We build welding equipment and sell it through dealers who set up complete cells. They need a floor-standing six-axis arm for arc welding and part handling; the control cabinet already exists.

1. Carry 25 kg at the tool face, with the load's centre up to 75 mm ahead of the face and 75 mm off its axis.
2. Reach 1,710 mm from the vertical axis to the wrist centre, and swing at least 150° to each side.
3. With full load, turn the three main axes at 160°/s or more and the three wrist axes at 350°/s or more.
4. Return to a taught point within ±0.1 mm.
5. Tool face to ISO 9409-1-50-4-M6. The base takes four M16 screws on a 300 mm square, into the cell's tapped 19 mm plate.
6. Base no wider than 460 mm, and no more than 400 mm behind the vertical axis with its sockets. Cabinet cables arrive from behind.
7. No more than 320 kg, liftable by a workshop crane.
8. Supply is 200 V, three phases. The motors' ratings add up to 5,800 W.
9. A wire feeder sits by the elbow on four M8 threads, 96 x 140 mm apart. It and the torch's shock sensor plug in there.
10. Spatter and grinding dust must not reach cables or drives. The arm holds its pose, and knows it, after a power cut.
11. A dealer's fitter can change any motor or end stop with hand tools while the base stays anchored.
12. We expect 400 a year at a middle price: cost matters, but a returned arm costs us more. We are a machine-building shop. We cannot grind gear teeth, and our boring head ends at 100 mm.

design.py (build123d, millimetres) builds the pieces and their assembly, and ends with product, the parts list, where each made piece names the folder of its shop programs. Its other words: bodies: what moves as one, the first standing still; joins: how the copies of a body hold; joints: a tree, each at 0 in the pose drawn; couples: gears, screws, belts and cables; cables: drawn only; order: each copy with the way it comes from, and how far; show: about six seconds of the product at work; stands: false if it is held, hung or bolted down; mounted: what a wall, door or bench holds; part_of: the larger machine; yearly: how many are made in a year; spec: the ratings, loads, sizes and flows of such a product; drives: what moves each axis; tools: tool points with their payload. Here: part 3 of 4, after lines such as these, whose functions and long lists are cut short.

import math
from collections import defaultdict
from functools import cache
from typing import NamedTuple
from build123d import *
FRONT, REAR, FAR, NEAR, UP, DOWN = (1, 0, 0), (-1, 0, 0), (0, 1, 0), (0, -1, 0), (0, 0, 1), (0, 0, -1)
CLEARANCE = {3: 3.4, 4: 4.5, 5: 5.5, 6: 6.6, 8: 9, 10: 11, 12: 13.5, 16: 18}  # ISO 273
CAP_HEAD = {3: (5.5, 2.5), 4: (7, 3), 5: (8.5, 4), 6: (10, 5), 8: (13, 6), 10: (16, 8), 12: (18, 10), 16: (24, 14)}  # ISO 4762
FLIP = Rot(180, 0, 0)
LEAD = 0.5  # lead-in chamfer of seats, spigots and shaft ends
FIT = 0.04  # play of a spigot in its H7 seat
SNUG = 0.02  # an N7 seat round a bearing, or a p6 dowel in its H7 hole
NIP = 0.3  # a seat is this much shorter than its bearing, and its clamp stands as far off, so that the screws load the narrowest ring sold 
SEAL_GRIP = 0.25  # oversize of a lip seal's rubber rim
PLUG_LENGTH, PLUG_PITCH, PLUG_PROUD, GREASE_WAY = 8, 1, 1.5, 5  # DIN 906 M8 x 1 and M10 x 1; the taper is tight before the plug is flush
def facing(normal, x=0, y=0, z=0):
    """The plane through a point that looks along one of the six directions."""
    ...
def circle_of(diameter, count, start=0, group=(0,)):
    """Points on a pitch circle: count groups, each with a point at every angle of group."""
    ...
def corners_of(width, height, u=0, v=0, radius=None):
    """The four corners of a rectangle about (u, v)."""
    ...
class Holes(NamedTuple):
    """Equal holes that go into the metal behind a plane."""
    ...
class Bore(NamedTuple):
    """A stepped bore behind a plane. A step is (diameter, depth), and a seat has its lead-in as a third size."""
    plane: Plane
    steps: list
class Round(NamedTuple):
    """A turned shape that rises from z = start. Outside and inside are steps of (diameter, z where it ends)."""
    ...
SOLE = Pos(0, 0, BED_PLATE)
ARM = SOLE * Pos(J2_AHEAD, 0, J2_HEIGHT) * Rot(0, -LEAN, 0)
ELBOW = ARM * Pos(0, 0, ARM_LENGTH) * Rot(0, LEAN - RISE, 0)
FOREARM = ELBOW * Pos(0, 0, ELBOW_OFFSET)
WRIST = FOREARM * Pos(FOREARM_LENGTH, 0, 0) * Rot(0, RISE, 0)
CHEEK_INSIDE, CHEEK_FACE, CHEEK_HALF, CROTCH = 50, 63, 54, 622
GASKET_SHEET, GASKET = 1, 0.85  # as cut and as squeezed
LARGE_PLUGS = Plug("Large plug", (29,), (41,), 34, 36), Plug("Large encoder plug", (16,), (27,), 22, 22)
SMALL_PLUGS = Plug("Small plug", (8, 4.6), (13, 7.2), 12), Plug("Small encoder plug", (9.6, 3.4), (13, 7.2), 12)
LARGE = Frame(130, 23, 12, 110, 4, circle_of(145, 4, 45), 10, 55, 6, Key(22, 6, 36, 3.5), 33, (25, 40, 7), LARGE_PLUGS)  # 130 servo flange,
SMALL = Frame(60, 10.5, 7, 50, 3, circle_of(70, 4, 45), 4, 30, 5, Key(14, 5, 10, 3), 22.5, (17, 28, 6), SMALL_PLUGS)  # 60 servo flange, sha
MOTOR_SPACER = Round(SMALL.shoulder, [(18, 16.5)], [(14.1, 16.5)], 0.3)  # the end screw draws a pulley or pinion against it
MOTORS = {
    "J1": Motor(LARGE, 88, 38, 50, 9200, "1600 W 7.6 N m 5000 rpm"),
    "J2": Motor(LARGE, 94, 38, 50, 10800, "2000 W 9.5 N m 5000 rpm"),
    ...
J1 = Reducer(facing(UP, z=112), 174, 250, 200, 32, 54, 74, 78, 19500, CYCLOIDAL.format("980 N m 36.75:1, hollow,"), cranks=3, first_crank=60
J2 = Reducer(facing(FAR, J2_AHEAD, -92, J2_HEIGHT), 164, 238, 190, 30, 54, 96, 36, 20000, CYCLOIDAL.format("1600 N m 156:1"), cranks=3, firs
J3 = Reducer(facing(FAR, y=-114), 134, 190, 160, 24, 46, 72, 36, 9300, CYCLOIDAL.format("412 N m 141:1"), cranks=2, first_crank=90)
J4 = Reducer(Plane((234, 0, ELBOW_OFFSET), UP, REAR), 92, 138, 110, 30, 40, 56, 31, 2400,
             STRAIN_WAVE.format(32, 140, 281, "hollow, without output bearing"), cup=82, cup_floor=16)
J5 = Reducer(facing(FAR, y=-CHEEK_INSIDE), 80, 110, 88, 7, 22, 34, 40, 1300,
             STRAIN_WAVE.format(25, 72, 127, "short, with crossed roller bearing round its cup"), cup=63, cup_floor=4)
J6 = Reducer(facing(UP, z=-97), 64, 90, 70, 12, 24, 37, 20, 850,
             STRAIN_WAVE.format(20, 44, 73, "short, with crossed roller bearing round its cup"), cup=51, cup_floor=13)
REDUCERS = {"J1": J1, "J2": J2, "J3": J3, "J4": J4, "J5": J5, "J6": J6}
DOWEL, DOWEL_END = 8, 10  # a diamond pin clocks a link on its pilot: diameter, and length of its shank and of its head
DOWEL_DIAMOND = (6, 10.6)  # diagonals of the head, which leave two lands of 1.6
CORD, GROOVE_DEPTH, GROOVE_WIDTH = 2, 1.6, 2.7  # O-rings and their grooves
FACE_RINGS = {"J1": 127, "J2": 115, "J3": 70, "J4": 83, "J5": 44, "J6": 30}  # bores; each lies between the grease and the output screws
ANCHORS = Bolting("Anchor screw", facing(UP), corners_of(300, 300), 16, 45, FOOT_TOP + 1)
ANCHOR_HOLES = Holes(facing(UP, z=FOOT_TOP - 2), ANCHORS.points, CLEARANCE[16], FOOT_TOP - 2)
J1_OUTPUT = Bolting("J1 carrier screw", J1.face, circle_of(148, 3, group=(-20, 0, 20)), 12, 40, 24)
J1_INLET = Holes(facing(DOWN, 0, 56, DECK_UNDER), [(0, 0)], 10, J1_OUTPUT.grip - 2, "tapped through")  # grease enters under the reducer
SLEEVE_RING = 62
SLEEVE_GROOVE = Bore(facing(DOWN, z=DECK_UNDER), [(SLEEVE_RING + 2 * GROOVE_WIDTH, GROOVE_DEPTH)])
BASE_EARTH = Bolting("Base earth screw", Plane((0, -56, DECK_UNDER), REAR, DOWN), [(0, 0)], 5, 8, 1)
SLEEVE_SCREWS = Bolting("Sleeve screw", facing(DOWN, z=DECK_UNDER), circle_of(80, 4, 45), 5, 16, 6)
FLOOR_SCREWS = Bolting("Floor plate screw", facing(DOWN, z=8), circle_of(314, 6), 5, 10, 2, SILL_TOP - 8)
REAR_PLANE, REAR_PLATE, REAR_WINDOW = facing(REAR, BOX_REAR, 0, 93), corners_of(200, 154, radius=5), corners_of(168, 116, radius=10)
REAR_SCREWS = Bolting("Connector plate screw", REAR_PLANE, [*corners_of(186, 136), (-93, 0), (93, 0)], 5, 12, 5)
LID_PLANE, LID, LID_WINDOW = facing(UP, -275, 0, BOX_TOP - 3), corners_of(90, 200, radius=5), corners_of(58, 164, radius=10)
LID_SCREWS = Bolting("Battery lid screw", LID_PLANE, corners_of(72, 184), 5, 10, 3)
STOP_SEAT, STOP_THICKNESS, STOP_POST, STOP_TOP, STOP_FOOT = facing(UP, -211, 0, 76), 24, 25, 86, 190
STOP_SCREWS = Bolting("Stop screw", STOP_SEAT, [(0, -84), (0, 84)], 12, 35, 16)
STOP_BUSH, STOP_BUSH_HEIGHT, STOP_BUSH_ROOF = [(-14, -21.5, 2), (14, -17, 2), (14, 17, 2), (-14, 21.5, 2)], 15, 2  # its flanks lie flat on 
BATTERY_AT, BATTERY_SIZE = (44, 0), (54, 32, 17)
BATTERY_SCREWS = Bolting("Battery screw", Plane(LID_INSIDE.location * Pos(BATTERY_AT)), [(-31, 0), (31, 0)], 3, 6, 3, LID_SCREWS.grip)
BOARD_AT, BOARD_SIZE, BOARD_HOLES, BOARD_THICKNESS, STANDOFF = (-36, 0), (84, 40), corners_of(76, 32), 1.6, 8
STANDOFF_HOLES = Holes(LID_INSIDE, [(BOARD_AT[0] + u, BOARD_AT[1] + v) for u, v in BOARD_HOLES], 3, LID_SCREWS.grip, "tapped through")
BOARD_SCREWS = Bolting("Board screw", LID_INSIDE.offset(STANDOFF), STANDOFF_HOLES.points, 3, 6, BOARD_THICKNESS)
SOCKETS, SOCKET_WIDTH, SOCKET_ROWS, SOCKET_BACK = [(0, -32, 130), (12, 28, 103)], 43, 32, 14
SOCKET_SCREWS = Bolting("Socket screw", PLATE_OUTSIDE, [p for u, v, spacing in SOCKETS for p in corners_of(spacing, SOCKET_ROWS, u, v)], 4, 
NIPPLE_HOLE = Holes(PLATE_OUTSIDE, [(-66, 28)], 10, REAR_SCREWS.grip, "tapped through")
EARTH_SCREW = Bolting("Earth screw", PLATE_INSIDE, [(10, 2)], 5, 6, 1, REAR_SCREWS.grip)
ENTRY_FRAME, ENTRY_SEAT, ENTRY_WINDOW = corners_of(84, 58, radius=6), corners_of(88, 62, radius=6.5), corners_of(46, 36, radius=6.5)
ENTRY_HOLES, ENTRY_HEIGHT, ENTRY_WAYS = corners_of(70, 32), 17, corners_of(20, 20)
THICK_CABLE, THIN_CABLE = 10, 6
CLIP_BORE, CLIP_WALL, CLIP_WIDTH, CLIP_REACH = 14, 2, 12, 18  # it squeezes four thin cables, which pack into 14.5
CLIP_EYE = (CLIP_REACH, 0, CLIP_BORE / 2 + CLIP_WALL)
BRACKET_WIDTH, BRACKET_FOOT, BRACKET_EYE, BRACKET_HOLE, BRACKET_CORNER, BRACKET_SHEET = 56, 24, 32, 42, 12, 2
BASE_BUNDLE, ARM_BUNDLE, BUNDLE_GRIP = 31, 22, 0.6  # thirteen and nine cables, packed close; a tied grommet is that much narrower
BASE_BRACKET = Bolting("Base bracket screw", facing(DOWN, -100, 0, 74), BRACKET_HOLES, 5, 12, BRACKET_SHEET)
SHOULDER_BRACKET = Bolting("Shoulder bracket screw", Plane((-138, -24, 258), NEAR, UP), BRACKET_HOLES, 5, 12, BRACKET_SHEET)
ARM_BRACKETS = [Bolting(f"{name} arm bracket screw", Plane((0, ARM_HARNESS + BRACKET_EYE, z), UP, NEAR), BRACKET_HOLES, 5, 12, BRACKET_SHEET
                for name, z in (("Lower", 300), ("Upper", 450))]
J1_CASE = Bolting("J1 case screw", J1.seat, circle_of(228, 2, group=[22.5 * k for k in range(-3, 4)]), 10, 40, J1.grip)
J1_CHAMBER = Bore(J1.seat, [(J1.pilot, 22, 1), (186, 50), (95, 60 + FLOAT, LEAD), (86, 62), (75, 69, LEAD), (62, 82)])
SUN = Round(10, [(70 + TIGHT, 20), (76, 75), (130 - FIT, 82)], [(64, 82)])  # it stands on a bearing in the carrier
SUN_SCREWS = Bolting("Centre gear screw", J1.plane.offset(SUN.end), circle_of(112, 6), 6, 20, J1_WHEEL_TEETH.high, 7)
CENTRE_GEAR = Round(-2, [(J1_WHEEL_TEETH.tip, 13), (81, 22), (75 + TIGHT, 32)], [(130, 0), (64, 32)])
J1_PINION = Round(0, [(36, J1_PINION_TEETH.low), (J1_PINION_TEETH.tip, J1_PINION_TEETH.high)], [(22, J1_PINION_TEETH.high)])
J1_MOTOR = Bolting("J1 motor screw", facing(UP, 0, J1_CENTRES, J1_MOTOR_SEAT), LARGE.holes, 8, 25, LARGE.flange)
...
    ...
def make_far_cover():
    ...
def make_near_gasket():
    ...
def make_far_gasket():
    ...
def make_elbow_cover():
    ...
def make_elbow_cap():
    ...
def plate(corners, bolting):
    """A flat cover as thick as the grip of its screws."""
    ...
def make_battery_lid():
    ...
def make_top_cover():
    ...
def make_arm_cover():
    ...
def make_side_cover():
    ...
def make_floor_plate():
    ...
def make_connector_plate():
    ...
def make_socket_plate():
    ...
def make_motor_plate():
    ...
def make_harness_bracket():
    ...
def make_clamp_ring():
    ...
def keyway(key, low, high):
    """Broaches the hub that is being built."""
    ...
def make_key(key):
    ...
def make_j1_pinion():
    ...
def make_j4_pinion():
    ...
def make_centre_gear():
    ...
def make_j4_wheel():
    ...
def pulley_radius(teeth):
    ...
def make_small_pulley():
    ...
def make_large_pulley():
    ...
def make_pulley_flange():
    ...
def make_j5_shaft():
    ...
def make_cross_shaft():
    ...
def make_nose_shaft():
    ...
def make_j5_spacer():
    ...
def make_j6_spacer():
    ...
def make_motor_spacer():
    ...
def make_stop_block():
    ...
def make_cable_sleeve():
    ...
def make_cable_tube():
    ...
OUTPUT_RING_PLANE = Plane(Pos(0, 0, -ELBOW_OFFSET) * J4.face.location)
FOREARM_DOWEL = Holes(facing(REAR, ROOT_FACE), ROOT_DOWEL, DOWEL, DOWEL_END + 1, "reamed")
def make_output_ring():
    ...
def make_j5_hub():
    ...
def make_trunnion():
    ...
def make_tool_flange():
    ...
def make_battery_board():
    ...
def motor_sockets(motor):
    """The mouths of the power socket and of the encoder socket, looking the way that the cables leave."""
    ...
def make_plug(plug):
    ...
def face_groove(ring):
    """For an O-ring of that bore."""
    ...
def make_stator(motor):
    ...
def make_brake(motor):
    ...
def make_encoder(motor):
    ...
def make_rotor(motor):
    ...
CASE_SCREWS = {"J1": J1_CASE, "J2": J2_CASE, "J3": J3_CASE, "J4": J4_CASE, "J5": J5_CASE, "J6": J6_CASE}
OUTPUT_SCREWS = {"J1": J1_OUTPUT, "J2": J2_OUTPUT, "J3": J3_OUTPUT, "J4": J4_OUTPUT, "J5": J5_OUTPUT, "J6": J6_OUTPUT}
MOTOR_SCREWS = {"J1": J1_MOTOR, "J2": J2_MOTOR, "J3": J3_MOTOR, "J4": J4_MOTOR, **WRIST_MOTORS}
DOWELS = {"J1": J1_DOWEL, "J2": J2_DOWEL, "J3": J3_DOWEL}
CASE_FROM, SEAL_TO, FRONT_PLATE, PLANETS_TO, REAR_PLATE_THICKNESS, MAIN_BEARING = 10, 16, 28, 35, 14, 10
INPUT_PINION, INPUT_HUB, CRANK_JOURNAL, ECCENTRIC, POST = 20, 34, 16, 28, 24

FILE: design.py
def crank_points(reducer):
    sun = SUN.outside[1][0] if reducer is J1 else INPUT_PINION
    return circle_of((reducer.output + sun) / 2 - 2, reducer.cranks, reducer.first_crank)


def post_points(reducer):
    return circle_of(reducer.output - 40, reducer.cranks, reducer.first_crank + 180 / reducer.cranks)


def main_bearing_heights(reducer):
    return [SEAL_TO, reducer.length - MAIN_BEARING - 2]


def case_blank(reducer, start):
    """The outside of a reducer's case, with a groove for an O-ring in its pilot."""
    pilot, groove = reducer.pilot - FIT, reducer.flange_to + 4
    nose = [(pilot, reducer.flange_from)] if start < reducer.flange_from else []
    return Round(start, [*nose, (reducer.flange, reducer.flange_to), (pilot, groove - GROOVE_WIDTH / 2),
                         (reducer.pilot - 2 * GROOVE_DEPTH, groove + GROOVE_WIDTH / 2), (pilot, reducer.length)], edge=0.2)


def make_pin_housing(axis):
    reducer = REDUCERS[axis]
    with BuildPart() as case:
        add(turned(case_blank(reducer, CASE_FROM)))
        cut(tube(0, reducer.output + 2, 0, reducer.length), tube(0, reducer.output + 14, 0, SEAL_TO))
        cut(*[tube(0, reducer.output + 14, z, z + MAIN_BEARING) for z in main_bearing_heights(reducer)])
        drill(CASE_SCREWS[axis].seen_from(reducer.plane).clear)
    return case.part


def make_carrier(axis):
    reducer = REDUCERS[axis]
    rear = reducer.length - REAR_PLATE_THICKNESS
    with BuildPart() as carrier:
        add(turned(Round(0, [(reducer.output - FIT, FRONT_PLATE)], [(reducer.bore, FRONT_PLATE)])))
        with Locations(*[(x, y, FRONT_PLATE) for x, y in post_points(reducer)]):
            Cylinder(POST / 2, rear - FRONT_PLATE, align=ON_Z)
        add(tube(reducer.bore, reducer.output - FIT, rear, reducer.length))
        cut(*[tube(reducer.output - 8.06, reducer.output + 2, z - 0.03, z + MAIN_BEARING + 0.03) for z in main_bearing_heights(reducer)])
        cut(face_groove(FACE_RINGS[axis]))
        if reducer is J1:
            cut(tube(0, BEARINGS[6814][1], SUN.start, SUN.start + BEARINGS[6814][2]))
        drill(Holes(Plane.XY.offset(reducer.length - 3), crank_points(reducer), CRANK_JOURNAL, reducer.length - 3 - SEAL_TO))
        drill(OUTPUT_SCREWS[axis].flipped.tapped, Holes(Plane(FLIP), DOWELS[axis].points, DOWEL, DOWEL_END))
    return carrier.part


def make_main_bearing(reducer):
    return tube(reducer.output - 8, reducer.output + 14, 0, MAIN_BEARING)


def make_crank(reducer):
    """A crankshaft with its planet gear."""
    sun = SUN.outside[1][0] if reducer is J1 else INPUT_PINION
    planet = 2 * math.hypot(*crank_points(reducer)[0]) - sun - 0.4
    return turned(Round(SEAL_TO, [(CRANK_JOURNAL, FRONT_PLATE + 1), (planet, PLANETS_TO), (ECCENTRIC, reducer.length - REAR_PLATE_THICKNESS),
                                  (CRANK_JOURNAL, reducer.length - 3)], edge=0))


def disc_pitch(reducer):
    return (reducer.length - REAR_PLATE_THICKNESS - PLANETS_TO) / 2


def make_cycloid_disc(reducer):
    with BuildPart() as disc:
        with BuildSketch():
            Circle(reducer.output / 2 + 0.5)
            Circle(reducer.bore / 2 + 1, mode=Mode.SUBTRACT)
            with Locations(*crank_points(reducer), *post_points(reducer)):
                Circle(ECCENTRIC / 2, mode=Mode.SUBTRACT)
        extrude(amount=disc_pitch(reducer) - 0.6)
    return disc.part


def motor_distance(axis):
    """From a coaxial reducer's output face to its motor's flange."""
    return (MOTOR_SCREWS[axis].plane.origin - REDUCERS[axis].plane.origin).length


def make_input_gear(axis):
    """In its motor's coordinates: the hub sits on the shaft, and the pinion reaches the planets."""
    hub_end, tip = motor_distance(axis) - PLANETS_TO - 1, motor_distance(axis) - FRONT_PLATE
    with BuildPart() as gear:
        add(turned(Round(LARGE.shoulder, [(INPUT_HUB, hub_end), (INPUT_PINION, tip)], [(LARGE.key.shaft, LARGE.shaft_end + 1), (CLEARANCE[6], tip)])))
        keyway(LARGE.key, LARGE.shoulder, LARGE.shaft_end + 1)
    return gear.part


def make_sun():
    with BuildPart() as sun:
        add(turned(SUN))
        drill(SUN_SCREWS.seen_from(J1.plane).tapped)
    return sun.part


def race(reducer):
    """Where a strain wave reducer's crossed roller bearing begins and ends; its lip seal lies before it."""
    return reducer.flange_from + 3, reducer.flange_to - 4


def make_circular_spline(axis):
    reducer = REDUCERS[axis]
    with BuildPart() as case:
        add(turned(case_blank(reducer, reducer.flange_from)))
        cut(tube(0, reducer.cup + 0.4, 0, reducer.length))
        if reducer is J4:
            add(turned(J4_INPUT_COVER))
            drill(J4_GREASE_WAYS)
        else:
            bore(Bore(Plane(FLIP), [(reducer.output + 8, race(reducer)[1]), (reducer.output + 1, race(reducer)[1] + 2)]))
        drill(CASE_SCREWS[axis].seen_from(reducer.plane).clear)
    return case.part


def make_flexspline(axis):
    reducer = REDUCERS[axis]
    (low, high), floor = race(reducer), reducer.cup_floor
    with BuildPart() as cup:
        add(turned(Round(0, [(reducer.output - FIT, floor), (reducer.cup, reducer.length)], [(reducer.bore, floor), (reducer.cup - 2, reducer.length)], 0.3)))
        cut(face_groove(FACE_RINGS[axis]))
        if reducer is J4:
            cut(tube(0, 44, 0, J4_TUBE.outside[0][1]))
        else:
            add(tube(reducer.cup + 1.5, reducer.output - FIT, floor - 1, high + 1.5))  # the bearing's inner ring
            cut(tube(reducer.output - 3.06, reducer.output + 2, low - 0.03, high + 0.03))
        drill(OUTPUT_SCREWS[axis].flipped.tapped)
    return cup.part


def make_crossed_roller(reducer):
    return tube(reducer.output - 3, reducer.output + 8, *race(reducer))


def make_wave_generator(reducer):
    with BuildPart() as cam:
        add(tube(32 if reducer is J4 else SMALL.key.shaft, reducer.cup - 2.06, reducer.length - 12, reducer.length))
        if reducer is J4:
            add(turned(J4_WAVE_HUB))
            drill(J4_WHEEL_SCREWS.seen_from(J4.plane).tapped)
        else:
            keyway(SMALL.key, 0, reducer.length)
    return cam.part


# ---------------------------------------------------------------- Bought: standard parts


@cache
def make_cap_screw(d, length):
    head, key = CAP_HEAD[d]
    with BuildPart() as screw:
        add(spun([(0, -length), (d / 2 - 0.6, -length), (d / 2, 0.6 - length), (d / 2, 0), (head / 2, 0), (head / 2, 0.9 * d), (head / 2 - 0.1 * d, d), (0, d)]))
        with BuildSketch(Plane.XY.offset(d)):
            RegularPolygon(key / 2, 6, major_radius=False)
        extrude(amount=-0.55 * d, mode=Mode.SUBTRACT)
    return screw.part


def make_end_screw():
    """ISO 7380 M5 x 12."""
    with BuildPart() as screw:
        add(spun([(0, -12), (1.9, -12), (2.5, -11.4), (2.5, 0), (4.75, 0), (4.75, 0.4), (4.3, 1.1), (1.9, 2.75), (0, 2.75)]))
        with BuildSketch(Plane.XY.offset(2.75)):
            RegularPolygon(1.5, 6, major_radius=False)
        extrude(amount=-1.6, mode=Mode.SUBTRACT)
    return screw.part


def make_dowel():
    """A diamond pin. Its round shank lies below z = 0; its head bears along y, and is relieved along x, the line to the pilot's centre."""
    across, along = (diagonal / 2 for diagonal in DOWEL_DIAMOND)
    with BuildPart() as pin:
        add(turned(Round(-DOWEL_END, [(DOWEL + SNUG, 0), (DOWEL - FIT, DOWEL_END)], edge=0.8)))
        with BuildSketch():
            Circle(DOWEL)
            Polygon((across, 0), (0, along), (-across, 0), (0, -along), mode=Mode.SUBTRACT)
        extrude(amount=DOWEL_END, mode=Mode.SUBTRACT)
    return pin.part


def make_set_screw(d, length):
    with BuildPart() as screw:
        add(spun([(0, -length), (d / 2 - 0.6, -length), (d / 2, 0.6 - length), (d / 2, 0), (0, 0)]))
        with BuildSketch():
            RegularPolygon(d / 4, 6, major_radius=False)
        extrude(amount=-0.39 * length, mode=Mode.SUBTRACT)
    return screw.part


def make_taper_plug(d):
    """DIN 906, with z = 0 at the mouth of its port. Its thread, tapered 1:16, is drawn plain"""
    tip = PLUG_PROUD - PLUG_LENGTH
    with BuildPart() as plug:
        add(spun([(0, tip), (d / 2 - 0.6, tip), (d / 2, tip + 0.6), (d / 2, PLUG_PROUD), (0, PLUG_PROUD)]))
        with BuildSketch(Plane.XY.offset(PLUG_PROUD)):
            RegularPolygon(d / 4, 6, major_radius=False)
        extrude(amount=-PLUG_LENGTH / 2, mode=Mode.SUBTRACT)
    return plug.part


def make_bearing_rings(sizes, inner_share=0.32):
    """The row of balls or rollers is drawn as a rib on the inner ring, in the outer ring's raceway"""
    d, outer, width = sizes
    middle = d + inner_share * (outer - d)
    raceway = (2 * middle + outer) / 3
    rib, groove = ([(middle + 2 * play, width / 3 - play), (raceway + 2 * play, 2 * width / 3 + play), (middle + 2 * play, width)] for play in (0, 0.05))
    return turned(Round(0, rib, [(d, width)], 0.3)), turned(Round(0, [(outer, width)], groove, 0.3))


def make_lip_seal(shaft, housing, width):
    """ISO 6194: a steel-backed rim, and a lip that is drawn 0.15 into its shaft. Its open side, +z, faces the grease."""
    lip, rim, web = shaft / 2 - 0.15, housing / 2, width / 4
    return spun([(lip + 0.8, 0), (rim, 0), (rim, width), (rim - web, width), (rim - web, web), (lip + 1.6, web), (lip + 1.2, 0.8 * width), (lip, 0.7 * width)])


def make_o_ring(bore_d):
    return Torus((bore_d + CORD) / 2, CORD / 2)


def make_circlip(bore_d):
    with BuildPart() as clip:
        with BuildSketch():
            Circle(CIRCLIPS[bore_d] / 2)
            Circle(CIRCLIPS[bore_d] / 2 - 2.9, mode=Mode.SUBTRACT)
            Rectangle(bore_d, 6, align=(Align.MIN, Align.CENTER), mode=Mode.SUBTRACT)
        extrude(amount=CIRCLIP)
    return clip.part


MITRE_THREAD = Holes(facing(FRONT, 11, 0, MITRE_SCREW), [(0, 0)], 4, 8, "tapped through")


def make_mitre_gear():
    """The pitch cone's apex is the origin; the teeth shrink toward it."""
    m, pitch, inner = MITRE_MODULE, MITRE_MODULE * MITRE_TEETH / 2, 0.68
    root = 1.25 * m * math.sqrt(0.5)
    flank = [(-1.5 * m, 0.9 * m), (0, 0.73 * m), (m, 0.3 * m)]
    tooth = [*flank, *[(u, -v) for u, v in reversed(flank)]]
    with BuildPart() as gear:
        add(spun([(4, inner * (pitch + root)), (inner * (pitch - root), inner * (pitch + root)), (pitch - root, pitch + root), (11, 14), (11, MITRE_BACK), (4, MITRE_BACK)]))
        one = loft([Plane((k * pitch, 0, k * pitch), (1, 0, -1), (1, 0, 1)) * outline([(k * u, k * v) for u, v in tooth]) for k in (inner, 0.99)], ruled=True, mode=Mode.PRIVATE)
        with PolarLocations(0, MITRE_TEETH):
            add(one)
        drill(MITRE_THREAD)
    return gear.part


def make_belt(side, driven):
    """The belt's back, from the J5 axis to its motor; the teeth are left out."""
    centres, large, small = BELT_CENTRES[side], pulley_radius(driven), pulley_radius(SMALL_PULLEY)
    slant = math.degrees(math.asin((large - small) / centres))
    with BuildPart() as belt:
        for rise, mode in ((BELT_BACK, Mode.ADD), (0.02, Mode.SUBTRACT)):
            with BuildSketch():
                with BuildLine():
                    front = CenterArc((0, 0), large + rise, -90 - slant, 180 + 2 * slant)
                    rear = CenterArc((-centres, 0), small + rise, 90 + slant, 180 - 2 * slant)
                    Line(front @ 1, rear @ 0)
                    Line(rear @ 1, front @ 0)
                make_face()
            extrude(amount=BELT_WIDTH, mode=mode)
    return belt.part


def make_stop_pad(d, height):
    return spun([(0, -12), (4, -12), (4, 0), (d / 2, 0), (d / 2, height, 3), (0, height)])


def make_lifting_eye():
    """DIN 580 M10."""
    with BuildPart() as eye:
        add(spun([(0, -17), (5, -17), (5, 0), (12.5, 0), (12.5, 4), (7, 9), (0, 9)]))
        with Locations((0, 0, 25)):
            Torus(18.5, 4, rotation=(90, 0, 0))
    return eye.part


def make_stop_bush():
    """A cap that is pushed over the stop block's post; the turntable's rim keeps it there."""
    with BuildPart() as bush:
        extrude(Plane.XY.offset(STOP_BUSH_ROOF) * outline(STOP_BUSH), -STOP_BUSH_HEIGHT)
        face_off(facing(DOWN), corners_of(STOP_THICKNESS, STOP_POST - 0.4))
    return bush.part


def make_entry_frame(*cables):
    """Its halves close round slit inserts that grip the cables; all are drawn as one"""
    with BuildPart() as frame:
        add(plate(ENTRY_FRAME, SHOULDER_ENTRY))
        drill(*[Holes(Plane.XY.offset(ENTRY_HEIGHT), [way], d, ENTRY_HEIGHT) for way, d in zip(ENTRY_WAYS, cables)])
    return frame.part


def make_cable_clip():
    """DIN 3016, with its rubber lining."""
    eye = facing(FAR, *CLIP_EYE)
    with BuildPart() as clip:
        extrude(outline(corners_of(CLIP_REACH + CLIP_WIDTH / 2, CLIP_WIDTH, (CLIP_REACH - CLIP_WIDTH / 2) / 2)), CLIP_WALL)
        add(tube(0, CLIP_BORE + 2 * CLIP_WALL, -CLIP_WIDTH / 2, CLIP_WIDTH / 2, eye))
        cut(tube(0, CLIP_BORE, -CLIP_WIDTH, CLIP_WIDTH, eye))
        drill(ELBOW_CLIP.own.clear)
    return clip.part


def make_tube_bush():
    """A rounded lip for the cables, in the rear end of the J4 tube."""
    neck, bore_radius = J4_TUBE.inside[0][0] / 2 + 0.04, 10.5
    return spun([(bore_radius, -8), (neck - LEAD, -8), (neck, LEAD - 8), (neck, 0), (15.5, 0), (15.5, 4, 1), (bore_radius, 4, 3.5)])


def make_grommet(bundle):
    """It is a tight fit in its bracket, and a tie draws its slit neck down on the bundle."""
    edge = BRACKET_SHEET / 2
    return turned(Round(-edge - 2, [(BRACKET_HOLE + 4, -edge), (BRACKET_HOLE + 0.4, edge), (BRACKET_HOLE + 4, edge + 2), (bundle + 4, 10)], [(bundle - BUNDLE_GRIP, 10)]))


def make_cable_tie(bundle):
    with BuildPart() as tie:
        with BuildSketch(Plane.XY.offset(4)):
            Circle(bundle / 2 + 3.2)
            Rectangle(bundle / 2 + 8, 7, align=(Align.MIN, Align.CENTER))
            Circle(bundle / 2 + 1.8, mode=Mode.SUBTRACT)
        extrude(amount=4.8)
    return tie.part


def grease_fitting(shape):
    """A hexagon body on a thread, with a passage through it."""
    with BuildPart() as fitting:
        with BuildSketch():
            RegularPolygon(6, 6, major_radius=False)
            Circle(4, mode=Mode.SUBTRACT)
        extrude(amount=5)
        add(turned(shape))
    return fitting.part


def make_hose_fitting():
    return grease_fitting(Round(-10, [(10, 16)], [(4, 16)]))


def make_grease_nipple():
    """DIN 71412 cone outside, hose tail inside."""
    return grease_fitting(Round(-18, [(8, -5), (10, 5), (5, 10), (6.5, 14)], [(2.5, 14)]))


def make_receptacle(shell, nose, spacing, bolting):
    """A box receptacle on its panel, with a keyed mouth."""
    with BuildPart() as socket:
        extrude(outline(corners_of(nose + 7, nose + 7, radius=bolting.d)), bolting.grip)
        add(turned(Round(-14, [(shell, 1), (nose, 20)])))
        cut(tube(0, nose - 5, 6, 20) - Pos(nose / 2, 0, 0) * Box(9, 2, 50, mode=Mode.PRIVATE))
        drill(bolting.own.clear._replace(points=corners_of(spacing, spacing)))
    return socket.part


def make_base_socket(spacing):
    """A bulkhead housing with its frame of contact modules; the locking lever is left out"""
    with BuildPart() as socket:
        extrude(outline(corners_of(spacing + 10, SOCKET_WIDTH, radius=4)), SOCKET_SCREWS.grip)
        extrude(outline(corners_of(spacing - 10, SOCKET_WIDTH, radius=5)), 28)
        extrude(outline(corners_of(spacing - 24, 34, radius=2)), -SOCKET_BACK - REAR_SCREWS.grip)
        face_off(Plane.XY.offset(12), corners_of(spacing - 20, 35, radius=2))
        drill(SOCKET_SCREWS.own.clear._replace(points=corners_of(spacing, SOCKET_ROWS)))
    return socket.part


def make_sensor_socket():
    """An M12 panel socket on an M16 x 1.5 thread."""
    with BuildPart() as socket:
        with BuildSketch():
            RegularPolygon(10, 6, major_radius=False)
        extrude(amount=4)
        add(turned(Round(-8, [(SENSOR_SOCKET.d, 1), (15, 14)])))
        cut(tube(0, 11, 6, 14))
    return socket.part


def make_socket_cap():
    with BuildPart() as cap:
        add(turned(Round(7, [(30, 24), (10, 28)], edge=1)))
        cut(tube(0, FEEDER_NOSE - 0.7, 7, 20))
    return cap.part

def make_standoff():
    with BuildPart() as post:
        with BuildSketch():
            RegularPolygon(2.75, 6, major_radius=False)
        extrude(amount=STANDOFF)
        add(tube(0, 3, -STANDOFF_HOLES.depth, 0))
        cut(tube(0, 3, 2, STANDOFF))
    return post.part


def make_battery():
    length, width, height = BATTERY_SIZE
    with BuildPart() as battery:
        extrude(outline(corners_of(length, width, radius=3)), height)
        extrude(outline(corners_of(length + 16, 10, radius=3)), BATTERY_SCREWS.grip)
        drill(BATTERY_SCREWS.own.clear)
    return battery.part


def make_earth_lug():
    with BuildPart() as lug:
        with BuildSketch():
            Circle(5)
            Rectangle(16, 5, align=(Align.MIN, Align.CENTER))
            Circle(2.65, mode=Mode.SUBTRACT)
        extrude(amount=EARTH_SCREW.grip)
        add(tube(0, 5, 9, 16, facing(FRONT, z=3)))
    return lug.part


# ---------------------------------------------------------------- Where the drives stand

HOUSED_IN = {"J1": SOLE, "J2": SOLE, "J3": ELBOW, "J4": ELBOW, "J5": WRIST, "J6": WRIST}
BOLTED_TO = {"J1": SOLE, "J2": ARM, "J3": ARM, "J4": ELBOW, "J5": FOREARM, "J6": WRIST}
DRIVEN_FROM = {"J1": SOLE, "J2": SOLE, "J3": ELBOW, "J4": ELBOW, "J5": FOREARM, "J6": FOREARM}
CASE_AT = {axis: link * REDUCERS[axis].plane.location for axis, link in HOUSED_IN.items()}
OUTPUT_AT = {axis: link * OUTPUT_SCREWS[axis].plane.location * FLIP for axis, link in BOLTED_TO.items()}
MOTOR_AT = {axis: link * MOTOR_SCREWS[axis].plane.location * FLIP for axis, link in DRIVEN_FROM.items()}
MOTOR_AT["J1"] *= Rot(0, 0, 90)  # its sockets look away from the column
PLUGS_AT = {axis: [MOTOR_AT[axis] * mouth.location for mouth in motor_sockets(motor)] for axis, motor in MOTORS.items()}
J1_ROTOR_AT = MOTOR_AT["J1"] * Rot(0, 0, 180)
J1_PINION_AT = J1_ROTOR_AT * Pos(0, 0, LARGE.shoulder)
J4_PINION_AT = MOTOR_AT["J4"] * Pos(0, 0, MOTOR_SPACER.end)
J5_SHAFT_AT, CROSS_SHAFT_AT, NOSE_SHAFT_AT = FOREARM * NEAR_AXIS.location, WRIST * facing(FAR).location, WRIST * facing(DOWN).location
CROSS_GEAR_AT = CROSS_SHAFT_AT * Rot(0, 0, 180 / MITRE_TEETH)
SMALL_PULLEYS_AT = [MOTOR_AT["J5"] * Pos(0, 0, MOTOR_SPACER.end), MOTOR_AT["J6"] * Pos(0, 0, MOTOR_SPACER.end), CROSS_GEAR_AT * Pos(0, 0, PULLEY_SEAT + PULLEY_SHIM)]
LARGE_PULLEY_AT = J5_SHAFT_AT * Pos(0, 0, PULLEY_SEAT + PULLEY_SHIM)
BELT_AT = Pos(0, 0, PULLEY_SEAT + PULLEY_SHIM + PULLEY_TEETH_FROM + 0.5)
PLATE_AT, FEEDER_PLATE_AT = SOLE * REAR_PLANE.location, ELBOW * FEEDER_PLANE.location
LID_AT, INLET_AT, NIPPLE_AT = SOLE * LID_PLANE.location, SOLE * J1_INLET.places[0], PLATE_AT * NIPPLE_HOLE.places[0]
LUGS_AT = [PLATE_AT * EARTH_SCREW.tapped.places[0], SOLE * BASE_EARTH.tapped.places[0]]
WAVE_ENDS_AT = [J5_SHAFT_AT * J5_SHAFT_END.plane.offset(0.5).location, NOSE_SHAFT_AT * NOSE_SHAFT_END.plane.offset(0.5).location]
FEEDER_SOCKET_AT = FEEDER_PLATE_AT * Pos(*FEEDER_SOCKET, FEEDER_SCREWS.grip)
BOARD_PLACE = LID_AT * BOARD_SCREWS.plane.location * Pos(*BOARD_AT)
BRACKETS_AT = [SOLE * BASE_BRACKET.plane.location, SOLE * SHOULDER_BRACKET.plane.location, *[ARM * bracket.plane.location for bracket in ARM_BRACKETS]]
GROMMETS_AT = [place * facing(FRONT, z=BRACKET_EYE).location for place in BRACKETS_AT]
CUFFS_AT = [SOLE * SHOULDER_CUFF.location, *[ARM * cuff.location for cuff in ARM_CUFFS], ELBOW * ELBOW_CUFF.location]
ENTRIES_AT = {"shoulder": SOLE * SHOULDER_ENTRY.plane.location, "elbow": ELBOW * ELBOW_ENTRY.plane.location}
CLIPS_AT = {"elbow": ELBOW * ELBOW_CLIP.plane.location, "forearm": FOREARM * FOREARM_CLIP.plane.location}
SENSOR_SOCKET_AT = FEEDER_PLATE_AT * SENSOR_SOCKET.places[0]
GREASE_AT = [link * port[0].places[0] for link, ports in ((SOLE, (J1_GREASE, J2_GREASE)), (ARM, HUB_GREASE), (ELBOW, (J3_GREASE, J4_INLET))) for port in ports]
DOWELS_AT = [*[OUTPUT_AT[axis] * FLIP * Plane(point, point, UP).location for axis, dowel in DOWELS.items() for point in dowel.points],
             FOREARM * FOREARM_DOWEL.plane.location * Plane(ROOT_DOWEL[0], ROOT_DOWEL[0], DOWN).location]
INPUT_SCREWS = {"J2": 50, "J3": 25}  # M6, lengths


def pilot_ring(axis):
    """The bore of the O-ring on a reducer's pilot."""
    return REDUCERS[axis].pilot - 2 * CORD


def oil_seal(axis):
    frame = MOTORS[axis].frame
    return MOTOR_AT[axis] * Pos(0, 0, frame.pilot_height - frame.seal[2]) * make_lip_seal(*frame.seal)


if __name__ == "__main__":
    ring_6902, ring_6002, ring_6812, ring_6814, ring_6815 = map(make_bearing_rings, BEARINGS.values())
    ring_j4 = make_bearing_rings(J4_BEARING, inner_share=0.5)
    mitre_bearing, nose_bearing = (NOSE_SHAFT_AT * Pos(0, 0, z) for z in NOSE_BEARINGS)
    side_bearings = [*[shaft * Pos(0, 0, z) for shaft in (J5_SHAFT_AT, CROSS_SHAFT_AT) for z in SIDE_BEARINGS], mitre_bearing]
    centre_bearing = SOLE * SUN_SCREWS.plane.offset(CENTRE_GEAR.outside[1][1]).location
    small_keys = [*[MOTOR_AT[axis] * Pos(0, 0, SMALL.key_z) for axis in ("J4", "J5", "J6")], J5_SHAFT_AT * Pos(0, 0, J5_WAVE_KEY),
                  J5_SHAFT_AT * Pos(0, 0, PULLEY_KEY), CROSS_GEAR_AT * Pos(0, 0, PULLEY_KEY), NOSE_SHAFT_AT * Pos(0, 0, J6_WAVE_KEY)]
    on_pulley, in_groove = Pos(0, 0, PULLEY_LENGTH), Pos(0, 0, GROOVE_DEPTH / 2)
    shaft_ends = [*[place * on_pulley for place in (*SMALL_PULLEYS_AT, LARGE_PULLEY_AT, J4_PINION_AT)], *WAVE_ENDS_AT]
    on_pilot = {axis: CASE_AT[axis] * Pos(0, 0, reducer.flange_to + 4) for axis, reducer in REDUCERS.items()}
    small_pulley, bracket, mitre_gear, motor_plate = make_small_pulley(), make_harness_bracket(), make_mitre_gear(), make_motor_plate()
    grease_plug, small_grease_plug, motor_spacer, cable_clip = make_taper_plug(10), make_taper_plug(8), make_motor_spacer(), make_cable_clip()

    assembly = Compound(children=[
        SOLE * make_base(),  # Base-1
        *ANCHORS.screws(SOLE),  # Anchor screw
        *[SOLE * place * tube(17, 30, 0, 3) for place in ANCHOR_HOLES.places],  # Anchor washer
        SOLE * FLOOR_SCREWS.plane.location * make_floor_plate(),  # Floor plate-1
        *FLOOR_SCREWS.screws(SOLE),  # Floor plate screw
        SOLE * SLEEVE_SCREWS.plane.location * make_cable_sleeve(),  # Cable sleeve-1
        *SLEEVE_SCREWS.screws(SOLE),  # Sleeve screw
        LID_AT * make_battery_lid(),  # Battery lid-1
        *LID_SCREWS.screws(SOLE),  # Battery lid screw
        PLATE_AT * make_connector_plate(),  # Connector plate-1
        *REAR_SCREWS.screws(SOLE),  # Connector plate screw
        PLATE_AT * Pos(*SOCKETS[0][:2], REAR_SCREWS.grip) * make_base_socket(SOCKETS[0][2]),  # Base socket-1
        PLATE_AT * Pos(*SOCKETS[1][:2], REAR_SCREWS.grip) * make_base_socket(SOCKETS[1][2]),  # Signal socket-1
        *SOCKET_SCREWS.screws(PLATE_AT),  # Socket screw
        *[LID_AT * place * make_standoff() for place in STANDOFF_HOLES.places],  # Standoff
        BOARD_PLACE * make_battery_board(),  # Battery board-1
        *BOARD_SCREWS.screws(LID_AT),  # Board screw
        LID_AT * BATTERY_SCREWS.plane.location * make_battery(),  # Battery-1
        *BATTERY_SCREWS.screws(LID_AT),  # Battery screw
        *[place * make_earth_lug() for place in LUGS_AT],  # Earth lug
        *EARTH_SCREW.screws(PLATE_AT),  # Earth screw
        *BASE_EARTH.screws(SOLE),  # Base earth screw
        NIPPLE_AT * make_grease_nipple(),  # Grease nipple-1
        INLET_AT * make_hose_fitting(),  # Hose fitting-1
        SOLE * STOP_SEAT.location * make_stop_block(),  # Stop block-1
        *STOP_SCREWS.screws(SOLE),  # Stop screw
        SOLE * STOP_SEAT.offset(STOP_TOP).location * make_stop_bush(),  # Stop bush-1

        SOLE * make_shoulder(),  # Shoulder-1
        SOLE * SIDE_PLANE.location * make_side_cover(),  # Side cover-1
        *SIDE_SCREWS.screws(SOLE),  # Side cover screw
        *SIDE_BOLTS.screws(SOLE),  # Transport screw
        SOLE * TOP_PLANE.location * make_top_cover(),  # Top cover-1
        *TOP_SCREWS.screws(SOLE),  # Top cover screw
        *[SOLE * hole.places[0] * Rot(0, 0, turn) * make_lifting_eye() for hole, turn in zip(EYE_HOLES, EYE_TURNS)],  # Lifting eye
        *[link * stop.places[0] * make_stop_pad(42, 24) for link, stop in zip((SOLE, SOLE, ARM), (*J2_STOPS, J3_STOPS[1]))],  # Large stop pad
        CASE_AT["J1"] * make_pin_housing("J1"),  # J1 pin housing-1
        *[CASE_AT["J1"] * Pos(0, 0, z) * make_main_bearing(J1) for z in main_bearing_heights(J1)],  # J1 main bearing
        CASE_AT["J1"] * Pos(0, 0, CASE_FROM) * make_lip_seal(J1.output, J1.output + 14, 6),  # J1 lip seal-1
        OUTPUT_AT["J1"] * make_carrier("J1"),  # J1 carrier-1
        *[OUTPUT_AT["J1"] * Pos(x, y) * make_crank(J1) for x, y in crank_points(J1)],  # J1 crankshaft
        *[OUTPUT_AT["J1"] * Pos(0, 0, PLANETS_TO + k * disc_pitch(J1)) * make_cycloid_disc(J1) for k in (0, 1)],  # J1 cycloid disc
        CASE_AT["J1"] * make_sun(),  # J1 input gear-1
        CASE_AT["J1"] * Pos(0, 0, SUN.start) * ring_6814[0],  # J1 input bearing inner-1
        CASE_AT["J1"] * Pos(0, 0, SUN.start) * ring_6814[1],  # J1 input bearing outer-1
        SOLE * SUN_SCREWS.plane.location * make_centre_gear(),  # Centre gear-1
        *SUN_SCREWS.screws(SOLE),  # Centre gear screw
        centre_bearing * ring_6815[0],  # Centre bearing inner-1
        centre_bearing * ring_6815[1],  # Centre bearing outer-1
        SOLE * J1_CHAMBER.plane.offset(-J1_CHAMBER.steps[4][1]).location * make_lip_seal(60, 75 + SEAL_GRIP, 7),  # Sleeve seal-1
        *J1_CASE.screws(SOLE),  # J1 case screw
        *J1_OUTPUT.screws(SOLE),  # J1 carrier screw
        MOTOR_AT["J1"] * make_stator(MOTORS["J1"]),  # J1 stator-1
        MOTOR_AT["J1"] * make_brake(MOTORS["J1"]),  # J1 brake-1
        MOTOR_AT["J1"] * make_encoder(MOTORS["J1"]),  # J1 encoder-1
        oil_seal("J1"),  # J1 oil seal-1
        J1_ROTOR_AT * make_rotor(MOTORS["J1"]),  # J1 rotor-1
        *J1_MOTOR.screws(SOLE),  # J1 motor screw
        J1_PINION_AT * make_j1_pinion(),  # J1 pinion-1
        J1_PINION_AT * Pos(0, 0, J1_PINION.end) * tube(CLEARANCE[6], 28, 0, 3),  # Pinion washer-1
        J1_PINION_AT * Pos(0, 0, J1_PINION.end + 3) * make_cap_screw(6, 20),  # Pinion screw-1

        CASE_AT["J2"] * make_pin_housing("J2"),  # J2 pin housing-1
        *[CASE_AT["J2"] * Pos(0, 0, z) * make_main_bearing(J2) for z in main_bearing_heights(J2)],  # J2 main bearing
        CASE_AT["J2"] * Pos(0, 0, CASE_FROM) * make_lip_seal(J2.output, J2.output + 14, 6),  # J2 lip seal-1
        OUTPUT_AT["J2"] * make_carrier("J2"),  # J2 carrier-1
        *[OUTPUT_AT["J2"] * Pos(x, y) * make_crank(J2) for x, y in crank_points(J2)],  # J2 crankshaft
        *[OUTPUT_AT["J2"] * Pos(0, 0, PLANETS_TO + k * disc_pitch(J2)) * make_cycloid_disc(J2) for k in (0, 1)],  # J2 cycloid disc
        MOTOR_AT["J2"] * make_input_gear("J2"),  # J2 input gear-1
        MOTOR_AT["J2"] * Pos(0, 0, motor_distance("J2") - FRONT_PLATE) * make_cap_screw(6, INPUT_SCREWS["J2"]),  # J2 input screw-1
        *J2_CASE.screws(SOLE),  # J2 case screw
        *J2_OUTPUT.screws(ARM),  # J2 hub screw
        MOTOR_AT["J2"] * make_stator(MOTORS["J2"]),  # J2 stator-1
        MOTOR_AT["J2"] * make_brake(MOTORS["J2"]),  # J2 brake-1
        MOTOR_AT["J2"] * make_encoder(MOTORS["J2"]),  # J2 encoder-1
        oil_seal("J2"),  # J2 oil seal-1
        MOTOR_AT["J2"] * make_rotor(MOTORS["J2"]),  # J2 rotor-1
        *J2_MOTOR.screws(SOLE),  # J2 motor screw

        ARM * make_lower_arm(),  # Lower arm-1
        ARM * ARM_PLANE.location * make_arm_cover(),  # Arm cover-1
        *ARM_SCREWS.screws(ARM),  # Arm cover screw
        *MARK_SCREWS[0].screws(ARM),  # J2 mark screw
        *MARK_SCREWS[1].screws(ARM),  # J3 mark screw
        ARM * J3_STOPS[0].places[0] * make_stop_pad(34, 10),  # Small stop pad-1
        *[ARM * place * tube(13, 20, 0, hub.washer) for hub in (J2_OUTPUT, J3_OUTPUT) for place in hub.clear.places],  # Hub washer

        CASE_AT["J3"] * make_pin_housing("J3"),  # J3 pin housing-1
        *[CASE_AT["J3"] * Pos(0, 0, z) * make_main_bearing(J3) for z in main_bearing_heights(J3)],  # J3 main bearing
        CASE_AT["J3"] * Pos(0, 0, CASE_FROM) * make_lip_seal(J3.output, J3.output + 14, 6),  # J3 lip seal-1
        OUTPUT_AT["J3"] * make_carrier("J3"),  # J3 carrier-1
        *[OUTPUT_AT["J3"] * Pos(x, y) * make_crank(J3) for x, y in crank_points(J3)],  # J3 crankshaft
        *[OUTPUT_AT["J3"] * Pos(0, 0, PLANETS_TO + k * disc_pitch(J3)) * make_cycloid_disc(J3) for k in (0, 1)],  # J3 cycloid disc
        MOTOR_AT["J3"] * make_input_gear("J3"),  # J3 input gear-1
        MOTOR_AT["J3"] * Pos(0, 0, motor_distance("J3") - FRONT_PLATE) * make_cap_screw(6, INPUT_SCREWS["J3"]),  # J3 input screw-1
        *J3_CASE.screws(ELBOW),  # J3 case screw
        *J3_OUTPUT.screws(ARM),  # J3 hub screw
        MOTOR_AT["J3"] * make_stator(MOTORS["J3"]),  # J3 stator-1
        MOTOR_AT["J3"] * make_brake(MOTORS["J3"]),  # J3 brake-1
        MOTOR_AT["J3"] * make_encoder(MOTORS["J3"]),  # J3 encoder-1
        oil_seal("J3"),  # J3 oil seal-1
        MOTOR_AT["J3"] * make_rotor(MOTORS["J3"]),  # J3 rotor-1
        *J3_MOTOR.screws(ELBOW),  # J3 motor screw

        ELBOW * make_elbow(),  # Elbow-1
        ELBOW * ELBOW_SIDE_PLANE.location * make_elbow_cover(),  # Elbow cover-1
        *ELBOW_SIDE_SCREWS.screws(ELBOW),  # Elbow cover screw
        ELBOW * ELBOW_REAR_PLANE.location * make_elbow_cap(),  # Elbow cap-1
        *ELBOW_REAR_SCREWS.screws(ELBOW),  # Elbow cap screw
        FEEDER_PLATE_AT * make_socket_plate(),  # Socket plate-1
        *FEEDER_SCREWS.screws(ELBOW),  # Socket plate screw
        FEEDER_SOCKET_AT * make_receptacle(FEEDER_SHELL, FEEDER_NOSE, FEEDER_HOLES, FEEDER_SOCKET_SCREWS),  # Feeder socket-1
        *FEEDER_SOCKET_SCREWS.screws(FEEDER_PLATE_AT),  # Feeder socket screw
        FEEDER_SOCKET_AT * make_socket_cap(),  # Socket cap-1
        SENSOR_SOCKET_AT * make_sensor_socket(),  # Sensor socket-1

        CASE_AT["J4"] * make_circular_spline("J4"),  # J4 circular spline-1
        CASE_AT["J4"] * tube(52, 62, J4_INPUT_COVER.inside[0][1], J4_INPUT_COVER.end),  # J4 input bearing-1
        OUTPUT_AT["J4"] * make_flexspline("J4"),  # J4 flexspline-1
        CASE_AT["J4"] * make_wave_generator(J4),  # J4 wave generator-1
        *J4_CASE.screws(ELBOW),  # J4 case screw
        *J4_OUTPUT.screws(ELBOW),  # J4 output screw
        ELBOW * J4_WHEEL_SCREWS.plane.location * make_j4_wheel(),  # J4 wheel-1
        *J4_WHEEL_SCREWS.screws(ELBOW),  # J4 wheel screw
        MOTOR_AT["J4"] * make_stator(MOTORS["J4"]),  # J4 stator-1
        MOTOR_AT["J4"] * make_brake(MOTORS["J4"]),  # J4 brake-1

        MOTOR_AT["J4"] * make_encoder(MOTORS["J4"]),  # J4 encoder-1
        oil_seal("J4"),  # J4 oil seal-1
        MOTOR_AT["J4"] * make_rotor(MOTORS["J4"]),  # J4 rotor-1
        *J4_MOTOR.screws(ELBOW),  # J4 motor screw
        J4_PINION_AT * make_j4_pinion(),  # J4 pinion-1
        CASE_AT["J4"] * make_cable_tube(),  # Cable tube-1
        CASE_AT["J4"] * Pos(0, 0, J4_TUBE.end) * make_tube_bush(),  # Tube bush-1
        ELBOW * J4_CHAMBER.plane.offset(-J4_CHAMBER.steps[5][1]).location * make_lip_seal(30, 42 + SEAL_GRIP, 7),  # Tube seal-1
        ELBOW * J4_NOSE.location * make_bearing_ring(),  # Bearing ring-1
        *RING_SCREWS.screws(ELBOW),  # Bearing ring screw
        ELBOW * J4_NOSE.location * J4_OUTLET[0].places[0] * small_grease_plug,  # Ring plug-1
        ELBOW * J4_NOSE.offset(-J4_BEARING_SUNK).location * ring_j4[0],  # J4 bearing inner-1
        ELBOW * J4_NOSE.offset(-J4_BEARING_SUNK).location * ring_j4[1],  # J4 bearing outer-1
        ELBOW * J4_NOSE.location * in_groove * make_o_ring(J4_BEARING[1]),  # Bearing O-ring-1
        ELBOW * J4_NOSE.offset(BEARING_RING.end).location * FLIP * make_lip_seal(130, 150 + SEAL_GRIP, 10),  # Ring seal-1
        ELBOW * CLAMP_SCREWS.plane.offset(NIP).location * make_clamp_ring(),  # Clamp ring-1
        *CLAMP_SCREWS.screws(ELBOW),  # Clamp ring screw
        FOREARM * OUTPUT_RING_PLANE.location * make_output_ring(),  # Output ring-1

        FOREARM * make_forearm(),  # Forearm-1
        *ROOT_SCREWS.screws(FOREARM),  # Forearm screw
        *MARK_SCREWS[2].screws(FOREARM),  # J5 mark screw
        FOREARM * COVER_SCREWS[NEAR].plane.location * make_near_gasket(),  # Near gasket-1
        FOREARM * COVER_SCREWS[FAR].plane.location * make_far_gasket(),  # Far gasket-1
        FOREARM * COVER_SCREWS[NEAR].plane.offset(GASKET).location * make_near_cover(),  # Near cover-1
        FOREARM * COVER_SCREWS[FAR].plane.offset(GASKET).location * make_far_cover(),  # Far cover-1
        *COVER_SCREWS[NEAR].screws(FOREARM),  # Near cover screw
        *COVER_SCREWS[FAR].screws(FOREARM),  # Far cover screw
        *[FOREARM * seat.location * motor_plate for seat in MOTOR_SEATS.values()],  # Motor plate
        *[FOREARM * place * tube(5.3, 10, 0, 1) for screws in PLATE_SCREWS.values() for place in screws.tapped.spot_faces(0, PLATE_THICKNESS).places],  # Plate washer
        *PLATE_SCREWS[NEAR].screws(FOREARM),  # J5 plate screw
        *PLATE_SCREWS[FAR].screws(FOREARM),  # J6 plate screw
        MOTOR_AT["J5"] * make_stator(MOTORS["J5"]),  # J5 stator-1
        MOTOR_AT["J5"] * make_brake(MOTORS["J5"]),  # J5 brake-1
        MOTOR_AT["J5"] * make_encoder(MOTORS["J5"]),  # J5 encoder-1
        MOTOR_AT["J5"] * make_rotor(MOTORS["J5"]),  # J5 rotor-1
        *WRIST_MOTORS["J5"].screws(FOREARM),  # J5 motor screw
        MOTOR_AT["J6"] * make_stator(MOTORS["J6"]),  # J6 stator-1
        MOTOR_AT["J6"] * make_brake(MOTORS["J6"]),  # J6 brake-1
        MOTOR_AT["J6"] * make_encoder(MOTORS["J6"]),  # J6 encoder-1
        MOTOR_AT["J6"] * make_rotor(MOTORS["J6"]),  # J6 rotor-1
        *WRIST_MOTORS["J6"].screws(FOREARM),  # J6 motor screw
        *[MOTOR_AT[axis] * motor_spacer for axis in ("J4", "J5", "J6")],  # Motor spacer
        *[shaft * Pos(0, 0, PULLEY_SEAT) * tube(14.1, 18, 0, PULLEY_SHIM) for shaft in (J5_SHAFT_AT, CROSS_GEAR_AT)],  # Pulley shim
        *[place * small_pulley for place in SMALL_PULLEYS_AT],  # Small pulley
        *[place * on_pulley * make_pulley_flange() for place in SMALL_PULLEYS_AT],  # Pulley flange
        LARGE_PULLEY_AT * make_large_pulley(),  # Large pulley-1
        *[place * tube(5.3, 18, 0, PULLEY_FLANGE) for place in shaft_ends[3:]],  # End washer
        *[place * Pos(0, 0, PULLEY_FLANGE) * make_end_screw() for place in shaft_ends],  # End screw
        FOREARM * NEAR_AXIS.location * BELT_AT * make_belt(NEAR, LARGE_PULLEY),  # J5 belt-1
        FOREARM * FAR_AXIS.location * BELT_AT * make_belt(FAR, SMALL_PULLEY),  # J6 belt-1

        WRIST * make_wrist_head(),  # Wrist head-1
        CASE_AT["J5"] * make_circular_spline("J5"),  # J5 circular spline-1
        CASE_AT["J5"] * make_crossed_roller(J5),  # J5 crossed roller bearing-1
        CASE_AT["J5"] * Pos(0, 0, J5.flange_from) * make_lip_seal(J5.output, J5.output + 8, 3),  # J5 lip seal-1
        OUTPUT_AT["J5"] * make_flexspline("J5"),  # J5 flexspline-1
        OUTPUT_AT["J5"] * make_wave_generator(J5),  # J5 wave generator-1
        *J5_CASE.screws(WRIST),  # J5 case screw
        J5_SHAFT_AT * make_j5_hub(),  # J5 hub-1
        *HUB_SCREWS.screws(FOREARM),  # J5 hub screw
        *J5_OUTPUT.screws(FOREARM),  # J5 output screw
        J5_SHAFT_AT * make_j5_shaft(),  # J5 shaft-1
        J5_SHAFT_AT * make_j5_spacer(),  # J5 spacer-1
        J5_SHAFT_AT * Pos(0, 0, WRIST_SEAL[1]) * FLIP * make_lip_seal(18, 28 + SEAL_GRIP, 7),  # J5 shaft seal-1
        CROSS_SHAFT_AT * make_trunnion(),  # Trunnion-1
        CROSS_SHAFT_AT * Pos(0, 0, WRIST_SEAL[1]) * FLIP * make_lip_seal(15, 28 + SEAL_GRIP, 7),  # Cross shaft seal-1
        CROSS_SHAFT_AT * Pos(0, 0, TRUNNION_FACE) * FLIP * in_groove * make_o_ring(TRUNNION_RING),  # Trunnion O-ring-1
        *TRUNNION_SCREWS.screws(WRIST),  # Trunnion screw
        CROSS_SHAFT_AT * Pos(0, 0, CHEEK_FACE - BEARINGS[6812][2]) * ring_6812[0],  # Trunnion bearing inner-1
        CROSS_SHAFT_AT * Pos(0, 0, CHEEK_FACE - BEARINGS[6812][2]) * ring_6812[1],  # Trunnion bearing outer-1
        CROSS_GEAR_AT * make_cross_shaft(),  # Cross shaft-1
        *[place * ring_6902[0] for place in side_bearings],  # Side bearing inner
        *[place * ring_6902[1] for place in side_bearings],  # Side bearing outer
        *[shaft * Pos(0, 0, PULLEY_SEAT) * make_circlip(28) for shaft in (J5_SHAFT_AT, CROSS_SHAFT_AT)],  # Side circlip
        NOSE_SHAFT_AT * make_nose_shaft(),  # Nose shaft-1
        NOSE_SHAFT_AT * make_j6_spacer(),  # J6 spacer-1
        nose_bearing * ring_6002[0],  # Nose bearing inner-1
        nose_bearing * ring_6002[1],  # Nose bearing outer-1
        NOSE_SHAFT_AT * Pos(0, 0, NOSE_CIRCLIP) * make_circlip(32),  # Nose circlip-1
        *[shaft * mitre_gear for shaft in (CROSS_GEAR_AT, NOSE_SHAFT_AT)],  # Mitre gear
        *[shaft * MITRE_FLAT_PLANE.offset(6).location * make_set_screw(4, 6) for shaft in (CROSS_GEAR_AT, NOSE_SHAFT_AT)],  # Mitre screw
        CASE_AT["J6"] * make_circular_spline("J6"),  # J6 circular spline-1
        CASE_AT["J6"] * make_crossed_roller(J6),  # J6 crossed roller bearing-1
        CASE_AT["J6"] * Pos(0, 0, J6.flange_from) * make_lip_seal(J6.output, J6.output + 8, 3),  # J6 lip seal-1
        OUTPUT_AT["J6"] * make_flexspline("J6"),  # J6 flexspline-1
        CASE_AT["J6"] * make_wave_generator(J6),  # J6 wave generator-1
        *J6_CASE.screws(WRIST),  # J6 case screw
        WRIST * J6.face.location * make_tool_flange(),  # Tool flange-1
        *J6_OUTPUT.screws(WRIST),  # Flange screw
        WRIST * J6.face.location * J6_GREASE.places[0] * make_set_screw(16, 10),  # Flange plug-1
        *[WRIST * place * small_grease_plug for place in WRIST_GREASE[0].places + J6_OUTLET[0].places],  # Wrist plug

        *[place * Pos(0, 0, LARGE.key_z) * make_key(LARGE.key) for place in (J1_ROTOR_AT, MOTOR_AT["J2"], MOTOR_AT["J3"])],  # Large key
        *[place * make_key(SMALL.key) for place in small_keys],  # Small key
        *[place * make_dowel() for place in DOWELS_AT],  # Dowel
        *[MOTOR_AT[axis] * FLIP * in_groove * make_o_ring(LARGE.pilot + 2) for axis in DOWELS],  # Motor O-ring
        MOTOR_AT["J4"] * FLIP * in_groove * make_o_ring(SMALL.pilot + 2),  # J4 motor O-ring-1
        SOLE * SLEEVE_GROOVE.plane.location * FLIP * in_groove * make_o_ring(SLEEVE_RING),  # Sleeve O-ring-1
        OUTPUT_AT["J1"] * in_groove * make_o_ring(FACE_RINGS["J1"]),  # J1 face O-ring-1
        OUTPUT_AT["J2"] * in_groove * make_o_ring(FACE_RINGS["J2"]),  # J2 face O-ring-1
        OUTPUT_AT["J3"] * in_groove * make_o_ring(FACE_RINGS["J3"]),  # J3 face O-ring-1
        OUTPUT_AT["J4"] * in_groove * make_o_ring(FACE_RINGS["J4"]),  # J4 face O-ring-1
        OUTPUT_AT["J5"] * in_groove * make_o_ring(FACE_RINGS["J5"]),  # J5 face O-ring-1
        OUTPUT_AT["J6"] * in_groove * make_o_ring(FACE_RINGS["J6"]),  # J6 face O-ring-1
        on_pilot["J1"] * make_o_ring(pilot_ring("J1")),  # J1 pilot O-ring-1
        on_pilot["J2"] * make_o_ring(pilot_ring("J2")),  # J2 pilot O-ring-1
        on_pilot["J3"] * make_o_ring(pilot_ring("J3")),  # J3 pilot O-ring-1
        on_pilot["J4"] * make_o_ring(pilot_ring("J4")),  # J4 pilot O-ring-1
        on_pilot["J5"] * make_o_ring(pilot_ring("J5")),  # J5 pilot O-ring-1
        on_pilot["J6"] * make_o_ring(pilot_ring("J6")),  # J6 pilot O-ring-1
        *[place * grease_plug for place in GREASE_AT],  # Grease plug

        *[place * bracket for place in BRACKETS_AT],  # Harness bracket
        GROMMETS_AT[0] * make_grommet(BASE_BUNDLE),  # Base grommet-1
        GROMMETS_AT[0] * make_cable_tie(BASE_BUNDLE),  # Base cable tie-1
        *[place * make_grommet(ARM_BUNDLE) for place in GROMMETS_AT[1:]],  # Grommet
        *[place * make_cable_tie(ARM_BUNDLE) for place in GROMMETS_AT[1:]],  # Cable tie
        *BASE_BRACKET.screws(SOLE),  # Base bracket screw
        *SHOULDER_BRACKET.screws(SOLE),  # Shoulder bracket screw
        *ARM_BRACKETS[0].screws(ARM),  # Lower arm bracket screw
        *ARM_BRACKETS[1].screws(ARM),  # Upper arm bracket screw
        *[place * tube(CONDUIT + 0.2, CUFF, -CUFF_LENGTH / 2, CUFF_LENGTH / 2) for place in CUFFS_AT],  # Conduit cuff
        ENTRIES_AT["shoulder"] * make_entry_frame(*2 * [THICK_CABLE, THIN_CABLE]),  # Shoulder cable frame-1
        *SHOULDER_ENTRY.screws(SOLE),  # Shoulder frame screw
        ENTRIES_AT["elbow"] * make_entry_frame(THICK_CABLE, THIN_CABLE),  # Elbow cable frame-1
        *ELBOW_ENTRY.screws(ELBOW),  # Elbow frame screw
        *[place * cable_clip for place in CLIPS_AT.values()],  # Cable clip
        *ELBOW_CLIP.screws(ELBOW),  # Elbow clip screw
        *FOREARM_CLIP.screws(FOREARM),  # Forearm clip screw
        *[PLUGS_AT[axis][0] * make_plug(LARGE_PLUGS[0]) for axis in ("J1", "J2", "J3")],  # Large plug
        *[PLUGS_AT[axis][1] * make_plug(LARGE_PLUGS[1]) for axis in ("J1", "J2", "J3")],  # Large encoder plug
        *[PLUGS_AT[axis][0] * make_plug(SMALL_PLUGS[0]) for axis in ("J4", "J5", "J6")],  # Small plug
        *[PLUGS_AT[axis][1] * make_plug(SMALL_PLUGS[1]) for axis in ("J4", "J5", "J6")],  # Small encoder plug
    ])

# ---------------------------------------------------------------- Bill of materials

PAINT, BLACK = "#d8e6c4 paint", "#1a1a1c paint"
# The foundry delivers the A356 links solution treated and aged (T6), to bear the hub screws; 42CrMo4 comes quenched and tempered to 300 HB
MADE = {
    "cast iron": {"Base": PAINT},
    "ductile iron": {"Shoulder": PAINT, "Output ring": PAINT},
    "aluminium A356": dict.fromkeys(["Lower arm", "Elbow", "Elbow cover", "Elbow cap", "Bearing ring", "Forearm", "Near cover", "Far cover", "Wrist head"], PAINT),
    "steel DC01": {**dict.fromkeys(["Floor plate", "Battery lid", "Side cover", "Top cover", "Arm cover", "Socket plate"], PAINT),
                   "Harness bracket": "zinc steel", "Pulley flange": "zinc steel"},
    "mild steel S235": {"Connector plate": PAINT, "Motor plate": "zinc steel"},
    "alloy steel 42CrMo4": dict.fromkeys(["Centre gear", "J1 pinion", "J4 wheel", "J4 pinion", "J5 shaft", "Cross shaft", "Nose shaft", "J5 spacer"], "steel"),
    "structural steel S355": {"Stop block": "blackened steel"},
    "steel C45": {**dict.fromkeys(["Cable sleeve", "Cable tube", "J5 hub", "Trunnion", "J6 spacer", "Motor spacer", "Clamp ring"], "steel"), "Tool flange": "blackened steel"},
    "aluminium 6061-T6": dict.fromkeys(["Small pulley", "Large pulley"], "aluminium"),
    "rubber NBR": dict.fromkeys(["Near gasket", "Far gasket"], "#b9c2ac rubber"),
    "FR4": {"Battery board": "green plastic"},
}
BOLTINGS = [FLOOR_SCREWS, SLEEVE_SCREWS, LID_SCREWS, REAR_SCREWS, SOCKET_SCREWS, BOARD_SCREWS, BATTERY_SCREWS, EARTH_SCREW, SIDE_SCREWS, SIDE_BOLTS,
            TOP_SCREWS, SUN_SCREWS, ARM_SCREWS, ELBOW_SIDE_SCREWS, ELBOW_REAR_SCREWS, FEEDER_SCREWS, FEEDER_SOCKET_SCREWS, J4_WHEEL_SCREWS, RING_SCREWS,
            BASE_EARTH, ROOT_SCREWS, HUB_SCREWS, TRUNNION_SCREWS, BASE_BRACKET, SHOULDER_BRACKET, *ARM_BRACKETS, *COVER_SCREWS.values(), *PLATE_SCREWS.values(),
            STOP_SCREWS, CLAMP_SCREWS, SHOULDER_ENTRY, ELBOW_ENTRY, ELBOW_CLIP, FOREARM_CLIP, *MARK_SCREWS,
            *CASE_SCREWS.values(), *OUTPUT_SCREWS.values(), *MOTOR_SCREWS.values()]


def threads(holes, male=False):
    return [{"male": male, "d": holes.d, "pitch": holes.pitch, "from": place.position, "to": (place * Pos(0, 0, -holes.depth)).position} for place in holes.places]


def stud(d, length, fine=0):
    return threads(Holes(Plane.XY, [(0, 0)], d, length, fine=fine), male=True)


def bought(name, grams, material="steel", finish=None, **more):
    return {"bought": name, "grams": round(grams, 1), "material": material, "finish": finish or material, **more}


def rubber(name, grams):
    return bought(name, grams, "rubber NBR", "black rubber")
